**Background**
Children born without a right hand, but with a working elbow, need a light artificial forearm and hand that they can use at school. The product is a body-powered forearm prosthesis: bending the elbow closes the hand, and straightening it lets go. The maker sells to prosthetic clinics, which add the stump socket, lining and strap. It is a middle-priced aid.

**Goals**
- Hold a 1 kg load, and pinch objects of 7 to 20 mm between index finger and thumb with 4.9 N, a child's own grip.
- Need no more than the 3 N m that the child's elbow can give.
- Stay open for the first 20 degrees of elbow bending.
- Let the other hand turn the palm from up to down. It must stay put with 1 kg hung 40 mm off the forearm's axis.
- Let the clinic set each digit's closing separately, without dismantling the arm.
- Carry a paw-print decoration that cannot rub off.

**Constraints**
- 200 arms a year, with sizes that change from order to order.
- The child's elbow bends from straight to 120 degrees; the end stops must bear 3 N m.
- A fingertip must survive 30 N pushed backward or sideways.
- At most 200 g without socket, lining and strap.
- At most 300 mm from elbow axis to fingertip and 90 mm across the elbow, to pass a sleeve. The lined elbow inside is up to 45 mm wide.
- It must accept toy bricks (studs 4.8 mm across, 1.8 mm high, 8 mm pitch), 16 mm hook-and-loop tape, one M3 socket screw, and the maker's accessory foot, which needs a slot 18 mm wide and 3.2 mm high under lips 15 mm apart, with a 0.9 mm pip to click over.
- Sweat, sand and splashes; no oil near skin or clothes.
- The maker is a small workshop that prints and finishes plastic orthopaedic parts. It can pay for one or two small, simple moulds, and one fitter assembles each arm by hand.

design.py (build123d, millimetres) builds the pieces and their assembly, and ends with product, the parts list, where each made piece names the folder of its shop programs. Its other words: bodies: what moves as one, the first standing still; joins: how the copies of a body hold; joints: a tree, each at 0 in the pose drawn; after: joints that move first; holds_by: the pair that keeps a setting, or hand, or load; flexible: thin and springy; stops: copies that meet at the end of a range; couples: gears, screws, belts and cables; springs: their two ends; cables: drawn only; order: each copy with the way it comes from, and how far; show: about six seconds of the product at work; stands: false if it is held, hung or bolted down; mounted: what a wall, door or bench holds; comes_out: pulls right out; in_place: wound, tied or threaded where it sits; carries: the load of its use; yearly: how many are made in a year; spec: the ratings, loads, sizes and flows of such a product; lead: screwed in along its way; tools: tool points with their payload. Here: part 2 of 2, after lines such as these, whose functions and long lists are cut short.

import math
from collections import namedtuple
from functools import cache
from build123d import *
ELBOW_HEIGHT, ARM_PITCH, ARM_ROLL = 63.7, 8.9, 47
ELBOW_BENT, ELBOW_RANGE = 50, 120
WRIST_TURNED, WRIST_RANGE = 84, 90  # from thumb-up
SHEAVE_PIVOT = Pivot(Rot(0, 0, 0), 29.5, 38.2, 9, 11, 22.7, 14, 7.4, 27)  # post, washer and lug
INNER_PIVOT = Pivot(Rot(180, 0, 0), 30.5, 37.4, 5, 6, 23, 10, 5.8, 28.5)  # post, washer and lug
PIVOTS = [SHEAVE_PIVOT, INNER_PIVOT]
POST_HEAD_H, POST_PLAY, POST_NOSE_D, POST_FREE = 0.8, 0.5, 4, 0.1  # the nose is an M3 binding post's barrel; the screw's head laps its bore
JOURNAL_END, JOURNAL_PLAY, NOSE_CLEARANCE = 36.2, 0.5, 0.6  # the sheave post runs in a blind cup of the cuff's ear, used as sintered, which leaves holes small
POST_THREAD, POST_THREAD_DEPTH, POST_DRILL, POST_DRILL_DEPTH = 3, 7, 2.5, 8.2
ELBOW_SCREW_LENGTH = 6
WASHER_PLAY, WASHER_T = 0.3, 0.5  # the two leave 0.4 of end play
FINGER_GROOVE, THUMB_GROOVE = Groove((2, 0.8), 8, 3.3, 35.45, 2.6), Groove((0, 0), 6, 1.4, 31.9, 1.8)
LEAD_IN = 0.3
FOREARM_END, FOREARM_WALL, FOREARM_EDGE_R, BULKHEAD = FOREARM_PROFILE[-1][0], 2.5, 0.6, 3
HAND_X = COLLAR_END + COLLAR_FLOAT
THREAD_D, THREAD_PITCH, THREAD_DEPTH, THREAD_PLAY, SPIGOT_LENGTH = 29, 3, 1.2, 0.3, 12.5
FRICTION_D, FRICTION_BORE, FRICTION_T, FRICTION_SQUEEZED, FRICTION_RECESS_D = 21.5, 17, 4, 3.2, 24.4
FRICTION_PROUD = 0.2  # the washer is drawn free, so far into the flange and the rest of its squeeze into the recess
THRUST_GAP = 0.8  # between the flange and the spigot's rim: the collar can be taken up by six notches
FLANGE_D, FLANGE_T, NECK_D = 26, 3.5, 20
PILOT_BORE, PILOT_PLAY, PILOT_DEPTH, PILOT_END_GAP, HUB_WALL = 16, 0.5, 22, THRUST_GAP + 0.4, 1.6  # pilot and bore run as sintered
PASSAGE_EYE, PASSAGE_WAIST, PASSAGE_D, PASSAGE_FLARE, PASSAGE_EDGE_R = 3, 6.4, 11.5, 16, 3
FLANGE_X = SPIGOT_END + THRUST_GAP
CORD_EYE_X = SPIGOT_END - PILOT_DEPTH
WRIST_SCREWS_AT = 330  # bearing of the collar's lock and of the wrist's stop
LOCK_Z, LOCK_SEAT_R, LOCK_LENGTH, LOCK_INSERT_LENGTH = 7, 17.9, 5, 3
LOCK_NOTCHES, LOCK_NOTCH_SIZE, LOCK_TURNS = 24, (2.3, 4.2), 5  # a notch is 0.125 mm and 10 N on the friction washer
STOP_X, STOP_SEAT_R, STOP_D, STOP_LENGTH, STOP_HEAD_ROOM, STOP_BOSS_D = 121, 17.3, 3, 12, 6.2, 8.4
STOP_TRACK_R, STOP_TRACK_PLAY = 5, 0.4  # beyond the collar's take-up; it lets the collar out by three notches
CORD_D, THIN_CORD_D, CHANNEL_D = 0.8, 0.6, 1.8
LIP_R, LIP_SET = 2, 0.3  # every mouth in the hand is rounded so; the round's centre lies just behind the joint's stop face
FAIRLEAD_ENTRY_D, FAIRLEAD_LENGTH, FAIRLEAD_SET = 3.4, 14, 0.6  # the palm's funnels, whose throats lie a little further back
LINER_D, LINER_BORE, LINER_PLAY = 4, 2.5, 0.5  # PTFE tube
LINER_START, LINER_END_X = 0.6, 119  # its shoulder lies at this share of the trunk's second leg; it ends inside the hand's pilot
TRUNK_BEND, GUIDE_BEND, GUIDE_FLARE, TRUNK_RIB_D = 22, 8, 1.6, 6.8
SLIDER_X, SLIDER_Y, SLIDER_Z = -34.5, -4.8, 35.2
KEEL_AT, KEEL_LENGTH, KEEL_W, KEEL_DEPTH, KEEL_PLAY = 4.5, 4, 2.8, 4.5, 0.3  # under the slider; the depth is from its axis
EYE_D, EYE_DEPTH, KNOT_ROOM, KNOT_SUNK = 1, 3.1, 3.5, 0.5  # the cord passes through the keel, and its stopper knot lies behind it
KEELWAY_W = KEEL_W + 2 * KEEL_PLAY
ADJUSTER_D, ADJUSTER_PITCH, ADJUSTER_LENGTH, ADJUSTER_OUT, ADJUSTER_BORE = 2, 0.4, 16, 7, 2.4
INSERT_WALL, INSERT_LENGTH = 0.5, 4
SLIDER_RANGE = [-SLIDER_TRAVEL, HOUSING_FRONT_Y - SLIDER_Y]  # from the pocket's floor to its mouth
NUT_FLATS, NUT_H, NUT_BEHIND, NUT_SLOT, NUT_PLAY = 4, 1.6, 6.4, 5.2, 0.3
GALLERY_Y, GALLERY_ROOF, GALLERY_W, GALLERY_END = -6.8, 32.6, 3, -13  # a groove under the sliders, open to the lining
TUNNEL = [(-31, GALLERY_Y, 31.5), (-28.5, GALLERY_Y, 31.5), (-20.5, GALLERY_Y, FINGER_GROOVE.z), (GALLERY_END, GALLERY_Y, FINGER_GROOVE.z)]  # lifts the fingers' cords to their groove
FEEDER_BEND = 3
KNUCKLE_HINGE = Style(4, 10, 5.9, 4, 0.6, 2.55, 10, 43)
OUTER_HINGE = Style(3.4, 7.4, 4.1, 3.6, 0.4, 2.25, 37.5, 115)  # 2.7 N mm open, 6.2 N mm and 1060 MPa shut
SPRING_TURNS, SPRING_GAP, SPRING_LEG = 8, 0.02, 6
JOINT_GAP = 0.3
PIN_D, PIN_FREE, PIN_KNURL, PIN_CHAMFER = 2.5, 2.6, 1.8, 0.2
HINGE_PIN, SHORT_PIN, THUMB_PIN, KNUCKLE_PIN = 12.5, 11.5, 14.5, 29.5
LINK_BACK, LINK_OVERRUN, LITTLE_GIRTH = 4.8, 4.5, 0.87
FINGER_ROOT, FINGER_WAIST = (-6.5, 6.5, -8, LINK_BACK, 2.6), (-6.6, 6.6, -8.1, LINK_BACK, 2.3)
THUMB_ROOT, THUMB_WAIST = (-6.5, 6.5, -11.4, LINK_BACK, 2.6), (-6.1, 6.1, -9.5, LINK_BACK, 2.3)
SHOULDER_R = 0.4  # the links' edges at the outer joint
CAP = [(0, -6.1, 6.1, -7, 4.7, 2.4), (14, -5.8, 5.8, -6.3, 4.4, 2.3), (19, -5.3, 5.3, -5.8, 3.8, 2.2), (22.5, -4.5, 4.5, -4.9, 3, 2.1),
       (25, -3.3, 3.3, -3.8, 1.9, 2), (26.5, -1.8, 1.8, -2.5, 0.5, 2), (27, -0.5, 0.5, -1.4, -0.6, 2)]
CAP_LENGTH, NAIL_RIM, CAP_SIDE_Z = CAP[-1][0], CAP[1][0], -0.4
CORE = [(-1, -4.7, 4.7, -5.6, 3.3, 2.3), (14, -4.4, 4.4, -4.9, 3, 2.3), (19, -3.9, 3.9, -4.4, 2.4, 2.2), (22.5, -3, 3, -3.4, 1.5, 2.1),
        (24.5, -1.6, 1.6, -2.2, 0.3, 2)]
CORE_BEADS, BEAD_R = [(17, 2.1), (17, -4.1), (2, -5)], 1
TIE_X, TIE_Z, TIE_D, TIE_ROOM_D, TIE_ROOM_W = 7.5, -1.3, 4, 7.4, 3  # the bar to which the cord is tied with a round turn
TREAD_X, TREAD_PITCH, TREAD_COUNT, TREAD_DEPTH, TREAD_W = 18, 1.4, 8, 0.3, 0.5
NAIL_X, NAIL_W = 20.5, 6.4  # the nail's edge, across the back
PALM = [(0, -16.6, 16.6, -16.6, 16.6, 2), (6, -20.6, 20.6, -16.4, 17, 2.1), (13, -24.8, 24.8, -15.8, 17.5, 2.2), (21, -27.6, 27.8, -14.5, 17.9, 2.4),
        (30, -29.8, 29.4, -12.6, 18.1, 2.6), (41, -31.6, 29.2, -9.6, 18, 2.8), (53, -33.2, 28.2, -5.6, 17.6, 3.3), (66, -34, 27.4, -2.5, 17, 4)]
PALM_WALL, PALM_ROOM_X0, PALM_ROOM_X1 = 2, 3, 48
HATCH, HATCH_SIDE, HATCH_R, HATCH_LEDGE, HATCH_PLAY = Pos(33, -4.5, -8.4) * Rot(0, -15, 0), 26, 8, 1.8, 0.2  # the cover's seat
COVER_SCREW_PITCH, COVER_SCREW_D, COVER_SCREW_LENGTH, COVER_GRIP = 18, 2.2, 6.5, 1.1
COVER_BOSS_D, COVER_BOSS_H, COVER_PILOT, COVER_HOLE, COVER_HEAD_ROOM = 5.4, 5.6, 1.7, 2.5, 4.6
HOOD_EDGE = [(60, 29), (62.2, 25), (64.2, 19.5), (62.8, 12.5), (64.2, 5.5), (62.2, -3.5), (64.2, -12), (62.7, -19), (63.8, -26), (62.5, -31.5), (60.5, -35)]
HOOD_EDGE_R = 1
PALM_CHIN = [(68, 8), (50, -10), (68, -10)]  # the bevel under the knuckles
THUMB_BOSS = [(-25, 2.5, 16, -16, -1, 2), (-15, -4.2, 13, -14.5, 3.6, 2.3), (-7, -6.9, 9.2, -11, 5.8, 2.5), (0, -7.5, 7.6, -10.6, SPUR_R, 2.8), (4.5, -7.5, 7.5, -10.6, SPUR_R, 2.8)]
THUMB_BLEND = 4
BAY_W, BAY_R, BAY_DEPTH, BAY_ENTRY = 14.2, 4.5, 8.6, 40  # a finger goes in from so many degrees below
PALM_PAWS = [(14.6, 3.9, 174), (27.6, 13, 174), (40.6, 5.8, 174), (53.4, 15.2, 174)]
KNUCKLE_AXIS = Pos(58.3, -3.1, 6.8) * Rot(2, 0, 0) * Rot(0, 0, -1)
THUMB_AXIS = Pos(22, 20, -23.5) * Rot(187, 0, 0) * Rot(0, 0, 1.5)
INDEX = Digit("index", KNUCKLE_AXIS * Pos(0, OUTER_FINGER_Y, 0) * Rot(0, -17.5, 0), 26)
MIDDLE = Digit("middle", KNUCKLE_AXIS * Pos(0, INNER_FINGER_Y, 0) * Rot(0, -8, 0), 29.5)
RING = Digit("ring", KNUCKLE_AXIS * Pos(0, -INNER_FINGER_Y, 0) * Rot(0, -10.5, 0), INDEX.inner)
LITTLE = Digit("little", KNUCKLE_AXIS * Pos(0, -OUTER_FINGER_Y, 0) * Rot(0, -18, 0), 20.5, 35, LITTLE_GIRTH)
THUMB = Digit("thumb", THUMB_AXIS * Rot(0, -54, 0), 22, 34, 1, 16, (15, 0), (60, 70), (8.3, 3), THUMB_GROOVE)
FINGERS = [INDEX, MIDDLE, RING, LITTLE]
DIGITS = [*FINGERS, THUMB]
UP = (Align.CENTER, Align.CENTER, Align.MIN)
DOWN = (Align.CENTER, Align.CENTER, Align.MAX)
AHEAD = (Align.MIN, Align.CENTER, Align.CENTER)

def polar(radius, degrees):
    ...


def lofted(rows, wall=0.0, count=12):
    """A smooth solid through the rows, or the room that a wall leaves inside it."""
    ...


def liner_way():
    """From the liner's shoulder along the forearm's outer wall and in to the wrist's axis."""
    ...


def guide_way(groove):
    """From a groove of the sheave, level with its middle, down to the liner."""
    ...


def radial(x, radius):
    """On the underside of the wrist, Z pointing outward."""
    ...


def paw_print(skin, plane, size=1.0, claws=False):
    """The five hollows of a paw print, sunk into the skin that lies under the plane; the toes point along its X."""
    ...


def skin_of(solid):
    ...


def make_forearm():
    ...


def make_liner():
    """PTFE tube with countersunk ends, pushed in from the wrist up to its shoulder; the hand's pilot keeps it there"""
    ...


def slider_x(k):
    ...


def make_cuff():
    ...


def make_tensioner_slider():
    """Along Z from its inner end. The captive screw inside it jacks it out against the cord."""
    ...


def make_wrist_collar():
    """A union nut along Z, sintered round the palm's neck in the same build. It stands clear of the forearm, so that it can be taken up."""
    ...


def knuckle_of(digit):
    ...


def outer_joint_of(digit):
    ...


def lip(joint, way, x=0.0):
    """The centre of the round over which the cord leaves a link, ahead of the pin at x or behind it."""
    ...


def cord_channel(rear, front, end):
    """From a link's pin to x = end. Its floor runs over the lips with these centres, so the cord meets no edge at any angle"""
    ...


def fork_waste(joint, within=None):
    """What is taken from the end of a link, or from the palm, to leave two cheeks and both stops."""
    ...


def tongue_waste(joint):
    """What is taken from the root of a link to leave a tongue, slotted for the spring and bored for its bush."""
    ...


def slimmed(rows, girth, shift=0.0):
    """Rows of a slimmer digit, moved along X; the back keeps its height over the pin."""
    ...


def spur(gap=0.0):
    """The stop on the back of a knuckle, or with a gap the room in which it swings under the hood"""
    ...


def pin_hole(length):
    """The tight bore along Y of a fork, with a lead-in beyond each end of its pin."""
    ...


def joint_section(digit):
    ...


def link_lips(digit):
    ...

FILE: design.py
def shoulders(link, x):
    """The edges on which a link's skin ends round the joint at x."""
    skin = link.faces().filter_by(GeomType.BSPLINE).sort_by_distance((x, 0, LINK_BACK))[0]
    return [edge for edge in skin.edges() if min(abs(corner.X - x) for corner in edge.vertices()) < OUTER_HINGE.barrel_r]


def inner_link(digit):
    length = digit.inner
    root, waist = (THUMB_ROOT, THUMB_WAIST) if digit is THUMB else (FINGER_ROOT, FINGER_WAIST)
    rows = [*slimmed([(-LINK_OVERRUN, *root), (length / 2, *waist)], digit.girth), (length, *joint_section(digit)), (length + LINK_OVERRUN, *joint_section(digit))]
    with BuildPart() as part:
        add(lofted(rows, count=8))
        Cylinder(KNUCKLE_HINGE.barrel_r, KNUCKLE_HINGE.tongue, rotation=(90, 0, 0))
        add(spur())
        add(tongue_waste(knuckle_of(digit)), mode=Mode.SUBTRACT)
        with Locations((length, 0, 0)):
            add(fork_waste(outer_joint_of(digit)), mode=Mode.SUBTRACT)
            fillet(shoulders(part.part, length), SHOULDER_R)
            add(pin_hole(SHORT_PIN if digit is LITTLE else HINGE_PIN), mode=Mode.SUBTRACT)
        add(cord_channel(*link_lips(digit), length), mode=Mode.SUBTRACT)
    return part.part


@cache
def make_finger_link():
    return inner_link(INDEX)


def make_middle_link():
    return inner_link(MIDDLE)


def make_little_link():
    return inner_link(LITTLE)


def make_thumb_link():
    return inner_link(THUMB)


@cache
def cap_zone():
    """What the cap covers: the whole tip, and the pad side further back."""
    with BuildPart() as part:
        with BuildSketch(Plane.XZ) as sketch:
            Polygon((0, -12), (40, -12), (40, 12), (NAIL_RIM, 12), (NAIL_RIM, CAP_SIDE_Z), (0, CAP_SIDE_Z - 0.6), align=None)
            fillet(sketch.vertices().sort_by_distance((NAIL_RIM, CAP_SIDE_Z, 0))[0], 2.5)
        extrude(amount=12, both=True)
    return part.part


@cache
def tip_core(girth):
    """The stub inside a cap, with the beads over which the cap is stretched."""
    with BuildPart() as part:
        add(lofted(slimmed(CORE, girth), count=8))
        for x, z in CORE_BEADS:
            with Locations((x, 0, z if z > 0 else z + 4 * (1 - girth))):
                Cylinder(BEAD_R, 3, rotation=(90, 0, 0))
    return part.part


def outer_link(digit):
    rim, joint = digit.outer - CAP_LENGTH, outer_joint_of(digit)
    rows = [(-LINK_OVERRUN, *joint_section(digit)), (0, *joint_section(digit)), *slimmed(CAP[:3], digit.girth, rim)]
    bar = Vector(rim + TIE_X, 0, TIE_Z)
    with BuildPart() as part:
        add(lofted(rows, count=10))
        with Locations((rim, 0, 0)):
            add(cap_zone(), mode=Mode.SUBTRACT)
            add(tip_core(digit.girth))
        add(tongue_waste(joint), mode=Mode.SUBTRACT)
        fillet(shoulders(part.part, 0), SHOULDER_R)
        # the cord runs to the underside of a bar and is tied round it, under the cap's flap
        add(cord_channel(lip(joint, 1), bar - (TIE_ROOM_D / 2, 0, TIE_D / 2 + CORD_D / 2 + LIP_R), bar.X - TIE_D / 2), mode=Mode.SUBTRACT)
        with BuildSketch(Plane.XZ):
            with Locations((bar.X, bar.Z - TIE_ROOM_D / 2)):
                SlotCenterToCenter(TIE_ROOM_D, TIE_ROOM_D, rotation=90)
            with Locations((bar.X, bar.Z)):
                Circle(TIE_D / 2, mode=Mode.SUBTRACT)
        extrude(amount=TIE_ROOM_W / 2, both=True, mode=Mode.SUBTRACT)
    return part.part


@cache
def make_finger_tip():
    return outer_link(INDEX)


def make_little_tip():
    return outer_link(LITTLE)


def make_thumb_tip():
    return outer_link(THUMB)


@cache
def cap_outside(girth):
    """The cap as a solid, with the tread across its pad and the nail's edge on its back."""
    skin = lofted(slimmed([(-2, *CAP[0][1:]), *CAP[1:]], girth), count=20)
    with BuildPart() as tread:
        with Locations((TREAD_X, 0, -2)):
            with GridLocations(TREAD_PITCH, 0, TREAD_COUNT, 1):
                Box(TREAD_W, 4.6 * girth, 8, align=DOWN)
        add(skin.moved(Pos(0, 0, TREAD_DEPTH)), mode=Mode.SUBTRACT)
    with BuildPart() as nail:
        with Locations((NAIL_X, 0, 0)):
            Box(TREAD_W, NAIL_W * girth, 8, align=UP)
        add(skin.moved(Pos(0, 0, -TREAD_DEPTH)), mode=Mode.SUBTRACT)
    with BuildPart() as part:
        add(skin)
        add([tread.part, nail.part], mode=Mode.SUBTRACT)
    return part.part


def cap(girth):
    with BuildPart() as part:
        add(cap_outside(girth))
        add(cap_zone(), mode=Mode.INTERSECT)
        add(tip_core(girth), mode=Mode.SUBTRACT)
    return part.part


@cache
def make_cap():
    return cap(1)


def make_little_cap():
    return cap(LITTLE_GIRTH)


def finger_bay(digit):
    """The arched room in which a finger swings under the hood. The little finger's is narrower on its outer side only, and opens into the ring finger's."""
    with BuildPart() as part:
        with BuildSketch(Plane.YZ.offset(-BAY_DEPTH)):
            with Locations((BAY_W / 2, LINK_BACK + JOINT_GAP - 20)):
                RectangleRounded(BAY_W * (1 + digit.girth) / 2, 40, BAY_R * digit.girth, align=(Align.MAX, Align.CENTER))
        extrude(amount=30)
    return part.part


def palm_cord(digit):
    """A cord's way through the palm: the rim of the wrist's passage, and the throat of its fairlead"""
    throat = (digit.seat * Pos(lip(knuckle_of(digit), -1) + (-FAIRLEAD_SET, 0, LIP_R + CORD_D / 2))).position
    spread = min(PASSAGE_FLARE / 2 - 1.5 * CORD_D, 0.4 * abs(throat.Y))
    return [Vector(0, throat.Y, throat.Z).normalized() * spread + (PALM_ROOM_X0 / 3, 0, 0), throat]


def fairlead(digit):
    """A funnel from the palm's hollow, in line with the cord, that ends in a bell mouth toward the knuckle"""
    rim, throat = palm_cord(digit)
    r, bell = CHANNEL_D / 2, CHANNEL_D / 2 + LIP_R
    with BuildPart() as part:
        with BuildSketch(Plane.XZ):
            with BuildLine():
                Polyline((bell, LIP_R), (bell, 2.5 * LIP_R), (0, 2.5 * LIP_R), (0, -FAIRLEAD_LENGTH), (FAIRLEAD_ENTRY_D / 2, -FAIRLEAD_LENGTH), (r, 0))
                CenterArc((bell, 0), LIP_R, 90, 90)
            make_face()
        revolve(axis=Axis.Z)
    return Plane(throat, z_dir=throat - rim) * part.part


def wrist_passage():
    """Through pilot and neck: the socket over the liner's end, then an eye and a trumpet, both rounded where the cords fan out"""
    start, shoulder, track_end = CORD_EYE_X - HAND_X, LINER_END_X + PILOT_END_GAP - HAND_X, STOP_X + STOP_D + THRUST_GAP - HAND_X
    socket, eye, rim = (LINER_D + LINER_PLAY + PILOT_PLAY) / 2, (shoulder + 1.5, PASSAGE_EYE / 2), (PALM_ROOM_X0 + 0.1, PASSAGE_FLARE / 2)
    with BuildPart() as part:
        with BuildSketch() as sketch:
            Polygon((start, 0), (rim[0] + 1, 0), (rim[0], rim[1] + PASSAGE_EDGE_R), rim, (FLANGE_X - HAND_X, PASSAGE_D / 2), (track_end + 2, PASSAGE_D / 2),
                    (track_end, PASSAGE_WAIST / 2), eye, (shoulder, PASSAGE_EYE / 2), (shoulder, socket), (start + PILOT_END_GAP + 0.6, socket),
                    (start, socket + PILOT_END_GAP + 0.6), align=None)
            fillet([sketch.vertices().sort_by_distance((*corner, 0))[0] for corner in (eye, rim)], PASSAGE_EDGE_R)
        revolve(axis=Axis.X)
    return part.part


def hatch(grown, z0, z1):
    """The outline of the palm's cover, grown all round, between two heights over its seat."""
    with BuildPart() as part:
        with BuildSketch(Plane(HATCH).offset(z0)):
            RectangleRounded(HATCH_SIDE + 2 * grown, HATCH_SIDE + 2 * grown, HATCH_R + grown)
        extrude(amount=z1 - z0)
    return part.part


COVER_SCREWS = [HATCH * Rot(0, 0, turn) * Pos(COVER_SCREW_PITCH / 2, 0, 0) for turn in (0, 180)]


def palm_room():
    """The hollow of the palm and its hatch, less the cover's ledge and bosses"""
    with BuildPart() as part:
        add(lofted(PALM, PALM_WALL))
        with Locations((PALM_ROOM_X0, 0, 0)):
            Box(PALM_ROOM_X1 - PALM_ROOM_X0, 100, 100, align=AHEAD, mode=Mode.INTERSECT)
        add(hatch(HATCH_LEDGE, -6, HATCH_LEDGE), mode=Mode.SUBTRACT)
        add(hatch(-HATCH_LEDGE, 0, 2 * HATCH_LEDGE))
        add(hatch(0, -6, 0))
        with Locations(*COVER_SCREWS):
            Cylinder(COVER_BOSS_D / 2, COVER_BOSS_H, align=UP, mode=Mode.SUBTRACT)
            Box(COVER_BOSS_D, COVER_BOSS_D, COVER_BOSS_H / 2, align=(Align.MIN, Align.CENTER, Align.MIN), mode=Mode.SUBTRACT)
            Cylinder(COVER_PILOT / 2, COVER_BOSS_H, align=UP)
    return part.part


def thumb_boss():
    with BuildPart() as part:
        add(lofted(THUMB_BOSS, count=8))
        add(fork_waste(knuckle_of(THUMB)), mode=Mode.SUBTRACT)
        add(pin_hole(THUMB_PIN), mode=Mode.SUBTRACT)
    return part.part


@cache
def make_palm():
    body = lofted(PALM)
    flange, track, pilot_end, pilot = FLANGE_X - HAND_X, STOP_X + THRUST_GAP / 2 - HAND_X, CORD_EYE_X + PILOT_END_GAP - HAND_X, (PILOT_BORE - PILOT_PLAY) / 2
    with BuildPart() as part:
        add(body)
        add(THUMB.seat * thumb_boss())
        fillet(skin_of(part.part).inner_wires()[0].edges(), THUMB_BLEND)
        # scalloped hood over the knuckles
        with BuildSketch():
            with BuildLine():
                Spline(*HOOD_EDGE)
                Polyline(HOOD_EDGE[-1], (80, HOOD_EDGE[-1][1]), (80, HOOD_EDGE[0][1]), HOOD_EDGE[0])
            make_face()
        extrude(amount=30, both=True, mode=Mode.SUBTRACT)
        fillet([edge for edge in skin_of(part.part).edges() if edge.bounding_box().min.X > PALM_ROOM_X1], HOOD_EDGE_R)
        with BuildSketch(Plane.XZ):
            Polygon(*PALM_CHIN, align=None)
        extrude(amount=40, both=True, mode=Mode.SUBTRACT)
        for digit in FINGERS:
            add(digit.seat * fork_waste(knuckle_of(digit), finger_bay(digit)), mode=Mode.SUBTRACT)
            add(digit.seat * spur(JOINT_GAP), mode=Mode.SUBTRACT)
        # a pin from each side carries two fingers; they meet in the middle land, and either drives the other out
        add(KNUCKLE_AXIS * pin_hole(2 * KNUCKLE_PIN), mode=Mode.SUBTRACT)
        # neck, flange and pilot of the wrist
        with BuildSketch():
            Polygon((0, 0), (0, NECK_D / 2), (flange + FLANGE_T, NECK_D / 2), (flange + FLANGE_T, FLANGE_D / 2), (flange, FLANGE_D / 2),
                    (flange, pilot), (pilot_end + 0.6, pilot), (pilot_end, pilot - 0.6), (pilot_end, 0), align=None)
        revolve(axis=Axis.X)
        # the stop screw's track, half way round the pilot
        with BuildSketch(Plane.YZ.offset(track)):
            Circle(PILOT_BORE)
            with Locations(Rot(0, 0, WRIST_SCREWS_AT) * Pos(-STOP_D / 2, 0)):
                Rectangle(PILOT_BORE, 2 * PILOT_BORE, align=(Align.MIN, Align.CENTER), mode=Mode.INTERSECT)
            Circle(STOP_TRACK_R, mode=Mode.SUBTRACT)
        extrude(amount=(STOP_D + THRUST_GAP) / 2 + STOP_TRACK_PLAY, both=True, mode=Mode.SUBTRACT)
        add(palm_room(), mode=Mode.SUBTRACT)
        add(wrist_passage(), mode=Mode.SUBTRACT)
        for digit in DIGITS:
            add(fairlead(digit), mode=Mode.SUBTRACT)
        add([hollow for x, y, heading in PALM_PAWS for hollow in paw_print(skin_of(body), Plane(Pos(x, y, 30) * Rot(0, 0, heading)), claws=True)], mode=Mode.SUBTRACT)
    return part.part


def make_palm_cover():
    """Shuts the hatch through which the powder leaves the palm and the cords are threaded"""
    with BuildPart() as part:
        add(lofted(PALM))
        add(hatch(-HATCH_PLAY, -6, 0), mode=Mode.INTERSECT)
        with Locations(*[place * Pos(0, 0, -COVER_GRIP) for place in COVER_SCREWS]):
            Cylinder(COVER_HEAD_ROOM / 2, 6, align=DOWN, mode=Mode.SUBTRACT)
            Cylinder(COVER_HOLE / 2, 6, mode=Mode.SUBTRACT)
    return part.part


def coil_half_width(style):
    return (style.wire + SPRING_GAP) * (SPRING_TURNS + style.drawn / 360) / 2


def return_spring(style):
    """A torsion spring about Y. One leg lies along +X in the moving link; closing the hand winds it tighter."""
    wrap, half, r = 360 * SPRING_TURNS + style.drawn, coil_half_width(style), style.coil_r
    steps = round(wrap / 30)
    coil = [(Rot(0, wrap * (k / steps - 1), 0) * Pos(0, half * (2 * k / steps - 1), r)).position for k in range(steps + 1)]
    fixed_leg = [(Rot(0, -style.drawn, 0) * Pos(-x, -half, r)).position for x in range(SPRING_LEG, 0, -1)]
    moving_leg = [Vector(x, half, r) for x in range(1, SPRING_LEG + 1)]
    wire = Edge.make_spline([*fixed_leg, *coil, *moving_leg])
    with BuildPart() as part:
        with BuildSketch(Plane(wire @ 0, z_dir=wire % 0)):
            Circle(style.wire / 2)
        sweep(path=Wire([wire.trim(k / 4, (k + 1) / 4) for k in range(4)]))
    return part.part


@cache
def make_knuckle_spring():
    return return_spring(KNUCKLE_HINGE)


@cache
def make_middle_spring():
    return return_spring(OUTER_HINGE)


def bush(style):
    """Along Z. Pressed through a tongue, it is the joint's bearing and the spring's arbor, and keeps the spring in its link"""
    with BuildPart() as part:
        Cylinder(style.bush_d / 2, style.tongue, align=UP)
        chamfer(part.edges().sort_by(Axis.Z)[-1], PIN_CHAMFER)
        Hole(PIN_FREE / 2)
    return part.part


@cache
def make_knuckle_bush():
    return bush(KNUCKLE_HINGE)


@cache
def make_middle_bush():
    return bush(OUTER_HINGE)


def post_outline(pivot):
    """Radius and height over its head's face: the head, the knurled seat, the sheave post's journal, and the nose."""
    seat, nose, seat_end, end = pivot.d / 2, POST_NOSE_D / 2, pivot.ear - pivot.z, pivot.out + POST_PLAY - pivot.z
    running, step = seat - POST_FREE / 2, (JOURNAL_END if pivot is SHEAVE_PIVOT else pivot.ear + WASHER_T - POST_FREE) - pivot.z
    return [(pivot.head_d / 2, 0), (pivot.head_d / 2, POST_HEAD_H), (seat, POST_HEAD_H), (seat, seat_end - LEAD_IN), (running, seat_end),
            (running, step - POST_FREE), (running - POST_FREE, step), (nose, step), (nose, end - POST_FREE), (nose - POST_FREE, end)]


def post(pivot):
    """Along Z from its head. The screw tightens on its end, so the elbow stays free."""
    end, core = pivot.out + POST_PLAY - pivot.z, POST_DRILL / 2
    floor = end - POST_DRILL_DEPTH
    with BuildPart() as part:
        with BuildSketch(Plane.XZ):
            Polygon((0, 0), *post_outline(pivot), (POST_THREAD / 2, end), (POST_THREAD / 2, end - POST_THREAD_DEPTH), (core, end - POST_THREAD_DEPTH),
                    (core, floor), (0, floor - core / math.tan(math.radians(59))), align=None)
        revolve(axis=Axis.Z)
    return part.part


def make_elbow_post():
    return post(INNER_PIVOT)


def make_sheave_post():
    return post(SHEAVE_PIVOT)


def make_friction_washer():
    """Solid silicone, squeezed by a fifth between the spigot's recess and the hand's flange"""
    with BuildPart() as part:
        with BuildSketch():
            Circle(FRICTION_D / 2)
            Circle(FRICTION_BORE / 2, mode=Mode.SUBTRACT)
        extrude(amount=FRICTION_T)
    return part.part


def ear_washer(pivot):
    with BuildPart() as part:
        Cylinder(pivot.washer_d / 2, WASHER_T, align=UP)
        Hole((pivot.d + WASHER_PLAY) / 2)
    return part.part


def make_elbow_washer():
    return ear_washer(INNER_PIVOT)


def make_sheave_washer():
    return ear_washer(SHEAVE_PIVOT)


def button_screw(length):
    """ISO 7380 M3."""
    r = POST_THREAD / 2
    with BuildPart() as part:
        with BuildSketch(Plane.XZ):
            with BuildLine():
                Polyline((1.25, 1.65), (0, 1.65), (0, -length), (r - 0.35, -length), (r, 0.35 - length), (r, 0), (2.85, 0), (2.85, 0.25))
                RadiusArc((1.25, 1.65), (2.85, 0.25), 3.4)
            make_face()
        revolve(axis=Axis.Z)
        with BuildSketch(Plane.XY.offset(0.6)):
            RegularPolygon(1, 6, major_radius=False)
        extrude(amount=2, mode=Mode.SUBTRACT)
    return part.part


@cache
def make_elbow_screw():
    return button_screw(ELBOW_SCREW_LENGTH)


def make_stop_screw():
    return button_screw(STOP_LENGTH)


def set_screw(length):
    """ISO 4026 M2."""
    with BuildPart() as part:
        Cylinder(ADJUSTER_D / 2, length, align=DOWN)
        chamfer(part.edges().sort_by(Axis.Z)[0], 0.25)
        with BuildSketch():
            RegularPolygon(0.45, 6, major_radius=False)
        extrude(amount=-1.7, mode=Mode.SUBTRACT)
    return part.part


@cache
def make_adjusting_screw():
    return set_screw(ADJUSTER_LENGTH)


def make_lock_screw():
    return set_screw(LOCK_LENGTH)


@cache
def make_cover_screw():
    """Pan-head screw for plastics."""
    r = COVER_SCREW_D / 2
    with BuildPart() as part:
        with BuildSketch(Plane.XZ):
            Polygon((0, -COVER_SCREW_LENGTH), (0.2, -COVER_SCREW_LENGTH), (r, 1.8 - COVER_SCREW_LENGTH), (r, 0), (2.1, 0), (2.1, 1.1), (1.4, 1.8), (0, 1.8), align=None)
        revolve(axis=Axis.Z)
        with BuildSketch(Plane.XY.offset(0.8)):
            Rectangle(2, 0.5)
            Rectangle(0.5, 2)
        extrude(amount=1, mode=Mode.SUBTRACT)
    return part.part


def heat_set_insert(thread, length):
    """Brass."""
    with BuildPart() as part:
        Cylinder(thread / 2 + INSERT_WALL, length, align=DOWN)
        Hole(thread / 2)
    return part.part


@cache
def make_insert():
    return heat_set_insert(ADJUSTER_D, INSERT_LENGTH)


def make_lock_insert():
    return heat_set_insert(ADJUSTER_D, LOCK_INSERT_LENGTH)


def make_stop_insert():
    return heat_set_insert(STOP_D, INSERT_LENGTH)


@cache
def make_thrust_nut():
    """ISO 4032 M2, bonded on the adjusting screw at the bench as its thrust collar."""
    with BuildPart() as part:
        with BuildSketch():
            RegularPolygon(NUT_FLATS / 2, 6, major_radius=False)
            Circle(ADJUSTER_D / 2, mode=Mode.SUBTRACT)
        extrude(amount=NUT_H)
    return part.part


@cache
def knurled_pin(length):
    """Along Z from the end that goes in first; the other end is knurled and bites into its cheek"""
    with BuildPart() as part:
        Cylinder(PIN_D / 2, length, align=UP)
        chamfer(part.edges().filter_by(GeomType.CIRCLE), PIN_CHAMFER)
    return part.part


def make_hinge_pin():
    return knurled_pin(HINGE_PIN)


def make_short_pin():
    return knurled_pin(SHORT_PIN)


def make_thumb_pin():
    return knurled_pin(THUMB_PIN)


def make_knuckle_pin():
    return knurled_pin(KNUCKLE_PIN)


# Where the links stand
ARM = Pos(0, 0, ELBOW_HEIGHT) * Rot(0, ARM_PITCH, 0) * Rot(-ARM_ROLL, 0, 0)
UPPER_ARM = ARM * Rot(0, 0, -ELBOW_BENT)
HAND = ARM * Pos(HAND_X, 0, 0) * Rot(WRIST_TURNED, 0, 0)
LOCK, STOP = ARM * radial(FOREARM_END + LOCK_Z, LOCK_SEAT_R), ARM * radial(STOP_X, STOP_SEAT_R)
KNUCKLE_PINS = [HAND * KNUCKLE_AXIS * Rot(-90 * side, 0, 0) for side in (1, -1)]
SLIDERS = [UPPER_ARM * Pos(slider_x(k), SLIDER_Y, SLIDER_Z) * Rot(-90, 0, 0) for k in range(len(DIGITS))]


def inner_at(digit):
    return HAND * digit.seat * Rot(0, digit.bent[0], 0)


def outer_at(digit):
    return inner_at(digit) * Pos(digit.inner, 0, 0) * Rot(0, outer_joint_of(digit).drawn, 0)


def cap_at(digit):
    return outer_at(digit) * Pos(digit.outer - CAP_LENGTH, 0, 0)


def pin_at(hinge, length):
    return hinge * Rot(90, 0, 0) * Pos(0, 0, -length / 2)


def along_arm(x):
    return ARM * Plane.YZ.offset(x).location


if __name__ == "__main__":
    assembly = Compound(children=[
        UPPER_ARM * make_cuff(),  # Cuff-1

        *[place * make_tensioner_slider() for place in SLIDERS],  # Tensioner slider
        *[place * Rot(180, 0, 0) * make_insert() for place in SLIDERS],  # Insert
        *[place * Pos(0, 0, ADJUSTER_LENGTH - ADJUSTER_OUT) * make_adjusting_screw() for place in SLIDERS],  # Adjusting screw
        *[place * Pos(0, 0, -NUT_BEHIND) * make_thrust_nut() for place in SLIDERS],  # Thrust nut
        ARM * make_forearm(),  # Forearm-1
        ARM * make_liner(),  # Liner-1
        ARM * Pos(0, 0, SHEAVE_PIVOT.z) * make_sheave_post(),  # Sheave post-1
        ARM * Pos(0, 0, SHEAVE_PIVOT.ear) * make_sheave_washer(),  # Sheave washer-1
        ARM * INNER_PIVOT.side * Pos(0, 0, INNER_PIVOT.z) * make_elbow_post(),  # Elbow post-1
        ARM * INNER_PIVOT.side * Pos(0, 0, INNER_PIVOT.ear) * make_elbow_washer(),  # Elbow washer-1
        *[ARM * pivot.side * Pos(0, 0, pivot.out + POST_PLAY) * make_elbow_screw() for pivot in PIVOTS],  # Elbow screw
        STOP * make_stop_insert(),  # Stop insert-1
        STOP * make_stop_screw(),  # Stop screw-1
        along_arm(FOREARM_END) * make_wrist_collar(),  # Wrist collar-1
        LOCK * make_lock_insert(),  # Lock insert-1
        LOCK * make_lock_screw(),  # Lock screw-1
        along_arm(FLANGE_X + FRICTION_PROUD - FRICTION_T) * make_friction_washer(),  # Friction washer-1
        HAND * make_palm(),  # Palm-1
        HAND * make_palm_cover(),  # Palm cover-1
        *[HAND * place * Pos(0, 0, -COVER_GRIP) * Rot(180, 0, 0) * make_cover_screw() for place in COVER_SCREWS],  # Cover screw
        *[inner_at(digit) * make_finger_link() for digit in (INDEX, RING)],  # Finger link
        inner_at(MIDDLE) * make_middle_link(),  # Middle link-1
        inner_at(LITTLE) * make_little_link(),  # Little link-1
        inner_at(THUMB) * make_thumb_link(),  # Thumb link-1
        *[outer_at(digit) * make_finger_tip() for digit in (INDEX, MIDDLE, RING)],  # Finger tip
        outer_at(LITTLE) * make_little_tip(),  # Little tip-1
        outer_at(THUMB) * make_thumb_tip(),  # Thumb tip-1
        *[cap_at(digit) * make_cap() for digit in (INDEX, MIDDLE, RING, THUMB)],  # Cap
        cap_at(LITTLE) * make_little_cap(),  # Little cap-1
        *[inner_at(digit) * make_knuckle_spring() for digit in DIGITS],  # Knuckle spring
        *[outer_at(digit) * make_middle_spring() for digit in DIGITS],  # Middle spring
        *[pin_at(inner_at(digit) * Rot(180, 0, 0), KNUCKLE_HINGE.tongue) * make_knuckle_bush() for digit in DIGITS],  # Knuckle bush
        *[pin_at(outer_at(digit) * Rot(180, 0, 0), OUTER_HINGE.tongue) * make_middle_bush() for digit in DIGITS],  # Middle bush
        *[place * make_knuckle_pin() for place in KNUCKLE_PINS],  # Knuckle pin
        pin_at(inner_at(THUMB), THUMB_PIN) * make_thumb_pin(),  # Thumb pin-1
        *[pin_at(outer_at(digit), HINGE_PIN) * make_hinge_pin() for digit in (INDEX, MIDDLE, RING, THUMB)],  # Hinge pin
        pin_at(outer_at(LITTLE), SHORT_PIN) * make_short_pin(),  # Short pin-1
    ])


def point(place, x=0, y=0, z=0):
    return [round(v, 3) for v in (place * Pos(x, y, z)).position]


def way(place, x=0, y=0, z=0):
    return [round(v, 6) for v in (place * Pos(x, y, z)).position - place.position]


# The copies of each digit
Copies = namedtuple("Copies", "inner outer cap pin knuckle_spring middle_spring knuckle_bush middle_bush")
COPIES = {digit.name: Copies(*own, *(f"{piece}-{k}" for piece in ("Knuckle spring", "Middle spring", "Knuckle bush", "Middle bush")))
          for k, (digit, *own) in enumerate([
              (INDEX, "Finger link-1", "Finger tip-1", "Cap-1", "Hinge pin-1"),
              (MIDDLE, "Middle link-1", "Finger tip-2", "Cap-2", "Hinge pin-2"),
              (RING, "Finger link-2", "Finger tip-3", "Cap-3", "Hinge pin-3"),
              (LITTLE, "Little link-1", "Little tip-1", "Little cap-1", "Short pin-1"),
              (THUMB, "Thumb link-1", "Thumb tip-1", "Cap-4", "Hinge pin-4")], 1)}

# The two hinges of each digit, each with the bodies and copies on its two sides
Hinge = namedtuple("Hinge", "name on moves fork tongue spring style place bent travel")
HINGES = {digit.name: (
    Hinge(f"{digit.name} knuckle", "hand", f"{digit.name} inner", "Palm-1", own.inner, own.knuckle_spring, KNUCKLE_HINGE, inner_at(digit), digit.bent[0], digit.travel[0]),
    Hinge(f"{digit.name} outer joint", f"{digit.name} inner", f"{digit.name} outer", own.inner, own.outer, own.middle_spring, OUTER_HINGE, outer_at(digit), digit.bent[1], digit.travel[1]),
) for digit, own in zip(DIGITS, COPIES.values())}
ALL_HINGES = [hinge for pair in HINGES.values() for hinge in pair]


def spring_ends(hinge):
    half, r = coil_half_width(hinge.style), hinge.style.coil_r
    return {"copy": hinge.spring, "from": [hinge.on, point(hinge.place * Rot(0, -hinge.style.drawn, 0), -SPRING_LEG, -half, r)],
            "to": [hinge.moves, point(hinge.place, SPRING_LEG, half, r)]}


def marks(body, place, points, bend, shares):
    """Points and directions along a channel, at shares of its length."""
    line = FilletPolyline(*points, radius=bend).wire()
    return [[body, point(place, *(line @ share)), way(place, *(line % share))] for share in shares]


def cord(k, digit):
    """From its slider's eye, round the sheave, down the liner, through the wrist's middle and under both pins to the tip's bar."""
    groove, x, d = digit.groove, slider_x(k), CORD_D if digit is INDEX or digit is THUMB else THIN_CORD_D
    feeder = UPPER_ARM * Pos(x + KEELWAY_W / 2 + FEEDER_BEND, GALLERY_Y + GALLERY_W / 2 + FEEDER_BEND, THUMB_GROOVE.z)
    sheave = UPPER_ARM * Pos(*groove.centre, groove.z + (0 if digit is THUMB else (k - 1.5) * CORD_D))
    knuckle, outer, (rear, front) = knuckle_of(digit), outer_joint_of(digit), link_lips(digit)
    rise = math.degrees(math.atan2(front.Z - rear.Z, front.X - rear.X))

    def round_about(body, place, radius, bearings):
        return [[body, point(place, *polar(radius + d / 2, bearing)), way(place, *polar(1, bearing + 90))] for bearing in bearings]

    def over_lip(body, place, centre, slopes):
        return round_about(f"{digit.name} {body}", place * Pos(centre) * Rot(-90, 0, 0), LIP_R, [-90 - slope for slope in slopes])

    through = [
        *([f"{digit.name} slider", point(SLIDERS[k], 0, EYE_DEPTH, z)] for z in (KEEL_AT + KEEL_LENGTH, KEEL_AT)),
        *round_about("upper arm", feeder, FEEDER_BEND, (215, 270)),
        *([] if digit is THUMB else marks("upper arm", UPPER_ARM, TUNNEL, GUIDE_BEND, (0, 0.4, 0.9))),
        *round_about("upper arm", sheave, groove.r, (-92, -75) if digit is THUMB else (-92, -45)),
        *marks("forearm", ARM, guide_way(groove), GUIDE_BEND, (0.2, 0.5)),
        *marks("forearm", ARM, liner_way(), TRUNK_BEND, (i / 24 for i in (0.5, 3, 12, 15, 20, 24))),
        *(["hand", point(HAND, *spot)] for spot in palm_cord(digit)),
        *over_lip("inner", inner_at(digit), rear, [max(knuckle.drawn / 2, rise)]),
        *over_lip("inner", inner_at(digit), front, [(rise - outer.drawn / 2) / 2]),
        *over_lip("outer", outer_at(digit), lip(outer, 1), [outer.drawn / 4]),
        [f"{digit.name} outer", point(cap_at(digit), TIE_X, 0, TIE_Z - (TIE_D + d) / 2)],
    ]
    return {"d": d, "finish": "black plastic", "through": through}


def digit_steps(digit):
    own, (knuckle, middle) = COPIES[digit.name], HINGES[digit.name]
    return [
        {"group": digit.name, "steps": [
            {"put": [own.outer]},
            {"put": [own.middle_spring], "from": way(middle.place, -1), "travel": 15},
            {"put": [own.middle_bush], "from": way(middle.place, 0, -1), "travel": 16},
            {"put": [own.inner], "from": way(knuckle.place, -1), "travel": 15},
            {"put": [own.pin], "from": way(middle.place, 0, -1), "travel": 16},
            {"put": [own.knuckle_spring], "from": way(knuckle.place, -1), "travel": 15},
            {"put": [own.knuckle_bush], "from": way(knuckle.place, 0, -1), "travel": 16},
            {"put": [own.cap], "from": way(middle.place, 1), "travel": 30}]},
        {"put": [f"@{digit.name}"], "from": way(HAND * digit.seat * Rot(0, 0 if digit is THUMB else BAY_ENTRY, 0), 1), "travel": 80},
    ]


BRONZE, YELLOW, GREEN, LIME = "#86683f paint", "#dcbc22 paint", "#0c6038 paint", "#bcbc5c rubber"
Tensioner = namedtuple("Tensioner", "digit place slider insert screw nut")
TENSIONERS = [Tensioner(digit.name, place, *(f"{piece}-{k}" for piece in ("Tensioner slider", "Insert", "Adjusting screw", "Thrust nut")))
              for k, (digit, place) in enumerate(zip(DIGITS, SLIDERS), 1)]
PivotCopies = namedtuple("PivotCopies", "post washer screw")
PIVOT_COPIES = [PivotCopies("Sheave post-1", "Sheave washer-1", "Elbow screw-1"), PivotCopies("Elbow post-1", "Elbow washer-1", "Elbow screw-2")]
PALM_PINS = ["Knuckle pin-1", "Knuckle pin-2", "Thumb pin-1"]
ELBOW_ENDS, WRIST_ENDS = [-ELBOW_BENT, ELBOW_RANGE - ELBOW_BENT], [-WRIST_RANGE - WRIST_TURNED, WRIST_RANGE - WRIST_TURNED]
COLLAR_ENDS = [360 * end / THREAD_PITCH for end in (-THRUST_GAP, STOP_TRACK_PLAY)]
SINTERED = {"Cuff": GREEN, "Forearm": YELLOW, "Tensioner slider": YELLOW,
            **dict.fromkeys(["Wrist collar", "Palm", "Palm cover", "Finger link", "Middle link", "Little link", "Thumb link", "Finger tip", "Little tip", "Thumb tip"], BRONZE)}

product = {
    "name": "Body-powered forearm prosthesis",
    "yearly": 200,
    "pieces": {
        **{name: {"folder": name.lower().replace(" ", "_"), "material": "PA12", "finish": finish} for name, finish in SINTERED.items()},
        "Cap": {"folder": "cap", "material": "silicone", "finish": LIME},
        "Little cap": {"folder": "little_cap", "material": "silicone", "finish": LIME},
        "Knuckle spring": {"folder": "knuckle_spring", "material": "stainless spring steel 301", "finish": "stainless steel", "flexible": True},
        "Middle spring": {"folder": "middle_spring", "material": "stainless spring steel 301", "finish": "stainless steel", "flexible": True},
        "Elbow post": {"folder": "elbow_post", "material": "stainless steel 303", "finish": "blackened steel"},
        "Sheave post": {"folder": "sheave_post", "material": "aluminium 6061-T6", "finish": "black anodised aluminium"},
        # cold-drawn rod, +C800, which yields at 500 MPa
        **{f"{name} pin": {"folder": f"{name.lower()}_pin", "material": "stainless steel 303", "finish": "stainless steel"} for name in ("Hinge", "Short", "Thumb", "Knuckle")},
        **{name: {"folder": name.lower().replace(" ", "_"), "material": "acetal (POM)", "finish": "white plastic"}
           for name in ("Elbow washer", "Sheave washer", "Knuckle bush", "Middle bush")},
        # 40 Shore A, 65 N as squeezed: the wrist slips at about 0.5 N m, and the flange stays seated up to 0.85 N m of tilt
        "Friction washer": {"folder": "friction_washer", "material": "silicone", "finish": "black rubber"},
        "Liner": {"bought": f"PTFE tube {LINER_D} x {LINER_BORE}, cut from the reel", "material": "PTFE", "finish": "white plastic", "flexible": True},
        "Elbow screw": {"bought": f"ISO7380 M{POST_THREAD}x{ELBOW_SCREW_LENGTH}", "finish": "blackened steel"},
        "Stop screw": {"bought": f"ISO7380 M{STOP_D}x{STOP_LENGTH}", "finish": "stainless steel"},
        "Stop insert": {"bought": f"INSERT M{STOP_D}x{INSERT_LENGTH}"},
        "Lock screw": {"bought": f"ISO4026 M{ADJUSTER_D}x{LOCK_LENGTH}", "finish": "stainless steel"},
        "Lock insert": {"bought": f"INSERT M{ADJUSTER_D}x{LOCK_INSERT_LENGTH}"},
        "Cover screw": {"bought": f"TAPPING {COVER_SCREW_D}x{COVER_SCREW_LENGTH}", "finish": "stainless steel"},
        "Adjusting screw": {"bought": f"ISO4026 M{ADJUSTER_D}x{ADJUSTER_LENGTH}", "finish": "stainless steel"},
        "Insert": {"bought": f"INSERT M{ADJUSTER_D}x{INSERT_LENGTH}"},
        "Thrust nut": {"bought": f"ISO4032 M{ADJUSTER_D}", "finish": "stainless steel"},
    },
    "bodies": {
        "forearm": ["Forearm-1", "Liner-1", "Friction washer-1", "Stop insert-1", "Stop screw-1", *(copy for copies in PIVOT_COPIES for copy in copies)],
        "upper arm": ["Cuff-1"],
        "collar": ["Wrist collar-1", "Lock insert-1"],
        "lock": ["Lock screw-1"],
        "hand": ["Palm-1", "Palm cover-1", "Cover screw-1", "Cover screw-2", *PALM_PINS, *(own.knuckle_spring for own in COPIES.values())],
        **{f"{name} inner": [own.inner, own.pin, own.middle_spring, own.knuckle_bush] for name, own in COPIES.items()},
        **{f"{name} outer": [own.outer, own.cap, own.middle_bush] for name, own in COPIES.items()},
        **{f"{t.digit} slider": [t.slider, t.insert] for t in TENSIONERS},
        **{f"{t.digit} screw": [t.screw, t.nut] for t in TENSIONERS},
    },
    "joins": [
        *([own.post, "Forearm-1", "press"] for own in PIVOT_COPIES),
        *([own.screw, own.post, "glue"] for own in PIVOT_COPIES),  # removable threadlocker; tighten to 0.25 N m only, as the head bears on the post's thin nose
        *([pin, "Palm-1", "press"] for pin in PALM_PINS),
        *(join for own in COPIES.values() for join in ([own.pin, own.inner, "press"], [own.knuckle_bush, own.inner, "press"], [own.middle_bush, own.outer, "press"])),
        # the inserts are knurled and melted in
        *([t.insert, t.slider, "press"] for t in TENSIONERS),
        ["Stop insert-1", "Forearm-1", "press"],
        ["Lock insert-1", "Wrist collar-1", "press"],
        *([t.nut, t.screw, "glue"] for t in TENSIONERS),  # permanent threadlocker, cured before they go into the cuff
        # stretched over the beads, and the thimble bonded with primer and silicone adhesive; the flap lifts off the knot
        *([own.cap, own.outer, "snap"] for own in COPIES.values()),
    ],
    "joints": [
        {"name": "elbow", "type": "hinge", "on": "forearm", "moves": "upper arm", "at": point(ARM), "axis": way(ARM, z=-1),
         "range": ELBOW_ENDS, "holds_by": "hand"},  # the wearer's own elbow holds it
        # Unlocked, the collar sets the wrist's friction and takes the hand with it: six notches tighter than drawn, or three looser.
        {"name": "collar", "type": "screw", "on": "forearm", "moves": "collar", "at": point(HAND), "axis": way(HAND, 1), "pitch": THREAD_PITCH,
         "range": COLLAR_ENDS, "after": {"collar lock": 360 * LOCK_TURNS, "wrist": -60}, "holds_by": ["Lock screw-1", "Forearm-1"]},
        # from palm-down to palm-up
        {"name": "wrist", "type": "hinge", "on": "collar", "moves": "hand", "at": point(HAND), "axis": way(HAND, 1),
         "range": WRIST_ENDS, "holds_by": ["Friction washer-1", "Palm-1"]},
        {"name": "collar lock", "type": "screw", "on": "collar", "moves": "lock", "at": point(LOCK), "axis": way(LOCK, z=1), "pitch": ADJUSTER_PITCH,
         "range": [0, 360 * LOCK_LENGTH / ADJUSTER_PITCH], "comes_out": True},
        *({"name": h.name, "type": "hinge", "on": h.on, "moves": h.moves, "at": point(h.place), "axis": way(h.place, y=1),
           "range": [-h.bent, h.travel - h.bent]} for h in ALL_HINGES),
        # each cord is set by its own screw; run right out, the slider comes off for knotting, and goes back with cord and knot in its keelway
        *({"name": f"{t.digit} tensioner", "type": "slide", "on": "upper arm", "moves": f"{t.digit} slider", "at": point(t.place), "axis": way(t.place, z=1),
           "range": SLIDER_RANGE, "comes_out": True} for t in TENSIONERS),
        *({"name": f"{t.digit} adjuster", "type": "hinge", "on": "upper arm", "moves": f"{t.digit} screw", "at": point(t.place, z=-NUT_BEHIND), "axis": way(t.place, z=-1),
           "range": [360 * end / ADJUSTER_PITCH for end in SLIDER_RANGE]} for t in TENSIONERS),
    ],
    "stops": [
        *({"joint": "elbow", "at": at, "between": ["Forearm-1", "Cuff-1"]} for at in ELBOW_ENDS),
        *({"joint": "wrist", "at": at, "between": ["Palm-1", "Stop screw-1"]} for at in WRIST_ENDS),
        *({"joint": "collar", "at": at, "between": ["Palm-1", copy]} for at, copy in zip(COLLAR_ENDS, ("Forearm-1", "Stop screw-1"))),
        *({"joint": h.name, "at": at, "between": [h.tongue, h.fork]} for h in ALL_HINGES for at in (-h.bent, h.travel - h.bent)),
    ],
    # The sheave winds 20.6 mm of a finger's cord and 13.4 mm of the thumb's. All are tied just taut as the hand lies, sliders centred.
    # The elbow's first 27 degrees take up slack (4 and 3.1 mm) under the guard, the next 60 close index and thumb on each other
    # (10.2 and 6.5 mm), and the last 33 stretch their two cords while the other fingers curl on. With 58% of the pull reaching the
    # outer joint, the pinch is 4.8 N at the elbow's stop, for 41 N in the index cord and 0.6 N m at the elbow; the sliders raise it to 7 N.
    # With all digits held by a cup from 50 degrees on, the elbow needs 1.6 N m at 90 degrees and 2.6 N m at its stop.
    # The thumb's tip stays on its open stop unless its inner link is held. The ratios spread the closing over the whole range
    "couples": [
        *({"follows": h.name, "drive": "elbow", "ratio": h.bent / ELBOW_BENT, "cable": True} for h in ALL_HINGES if h.bent),
        *({"follows": f"{t.digit} tensioner", "drive": f"{t.digit} adjuster", "ratio": ADJUSTER_PITCH / 360, "between": [t.insert, t.screw]} for t in TENSIONERS),
    ],
    "springs": [spring_ends(h) for h in ALL_HINGES],
    # No supply, motor or sensor: the wearer's elbow is the only drive, through five cords.
    "cables": [cord(k, digit) for k, digit in enumerate(DIGITS)],
    "order": [
        {"put": ["Forearm-1"]},
        {"put": ["Liner-1"], "in_place": "threaded"},  # pushed in through the wrist's bore
        {"put": ["Stop insert-1"], "from": way(STOP, z=1), "travel": 10},
        *({"put": [own.washer], "from": way(ARM * pivot.side, z=1), "travel": 10} for pivot, own in zip(PIVOTS, PIVOT_COPIES)),
        {"group": "cuff", "steps": [
            {"put": ["Cuff-1"]},
            *(step for t in TENSIONERS for step in (
                {"group": f"{t.digit} screw", "steps": [{"put": [t.screw]}, {"put": [t.nut], "from": way(t.place, z=-1), "travel": 5}]},
                {"put": [f"@{t.digit} screw"], "from": way(UPPER_ARM, z=-1), "travel": 15},
                {"group": f"{t.digit} slider", "steps": [{"put": [t.slider]}, {"put": [t.insert], "from": way(t.place, z=-1), "travel": 10}]},
                {"put": [f"@{t.digit} slider"], "from": way(t.place, z=1), "travel": 25}))]},  # the key turns the screw, which draws it in
        {"put": ["@cuff"], "from": way(UPPER_ARM, -1), "travel": 40},
        *({"put": [own.post], "from": way(ARM * pivot.side, z=-1), "travel": 18} for pivot, own in zip(PIVOTS, PIVOT_COPIES)),
        *({"put": [own.screw], "from": way(ARM * pivot.side, z=1), "travel": 12} for pivot, own in zip(PIVOTS, PIVOT_COPIES)),
        {"put": ["Friction washer-1"], "from": way(HAND, 1), "travel": 10},
        {"group": "hand", "steps": [
            {"put": ["Palm-1", "Wrist collar-1"]},  # they leave the powder bed interlocked
            {"put": ["Lock insert-1"], "from": way(LOCK, z=1), "travel": 10},
            # each knuckle pin is pushed on through one finger at a time
            *digit_steps(INDEX), *digit_steps(MIDDLE),
            {"put": ["Knuckle pin-1"], "from": way(KNUCKLE_PINS[0], z=1), "travel": KNUCKLE_PIN + 6},
            *digit_steps(LITTLE), *digit_steps(RING),
            {"put": ["Knuckle pin-2"], "from": way(KNUCKLE_PINS[1], z=1), "travel": KNUCKLE_PIN + 6},
            *digit_steps(THUMB),
            {"put": ["Thumb pin-1"], "from": way(HAND * THUMB_AXIS, y=-1), "travel": THUMB_PIN + 6}]},
        {"put": ["@hand"], "from": way(HAND, 1), "travel": PILOT_DEPTH + 2, "lead": THREAD_PITCH, "at": point(HAND)},
        {"put": ["Lock screw-1"], "from": way(LOCK, z=1), "travel": 10},
        {"put": ["Stop screw-1"], "from": way(STOP, z=1), "travel": 18},
        # Each cord is now knotted behind its slider's eye, drawn with a wire under the guard and down the liner with the arm straight,
        # led into its funnel through the hatch, and tied under its cap's flap.
        {"put": ["Palm cover-1"], "from": way(HAND * HATCH, z=-1), "travel": 15},
        *({"put": [f"Cover screw-{k}"], "from": way(HAND * HATCH, z=-1), "travel": 12} for k in (1, 2)),
    ],
    "show": [{"move": {"elbow": ELBOW_ENDS[0]}, "seconds": 0.9}, {"move": {"wrist": -WRIST_RANGE}, "seconds": 1},
             {"move": {"elbow": ELBOW_ENDS[1]}, "seconds": 1.8}, {"move": {"elbow": ELBOW_ENDS[0]}, "seconds": 1.4},
             {"move": {"elbow": 0, "wrist": 0}, "seconds": 1}],
    "tools": [{"on": "Palm-1", "at": point(HAND, 62, 0, -18), "payload_kg": 1}],
    "carries": [{"on": [COPIES[digit.name].inner for digit in FINGERS], "newtons": 10}],
    "stands": False,
    "mounted": ["Forearm-1"],  # carried by the stump, through the socket that is fitted on the wearer
    "spec": {"grams": 150,
             "work": [{"drive": "elbow", "by": "arm", "out": "index outer joint", "travel": 90, "newtons": 130, "rated": 3000}],
             # the elbow against its stops, and a finger pushed backward and sideways
             "loads": [{"joint": "elbow", "newton_metres": 3},
                       *({"on": "Finger tip-1", "newtons": 30, "way": way(outer_at(INDEX), **push), "at": point(cap_at(INDEX), TREAD_X)} for push in ({"z": 1}, {"y": 1}))]},
}
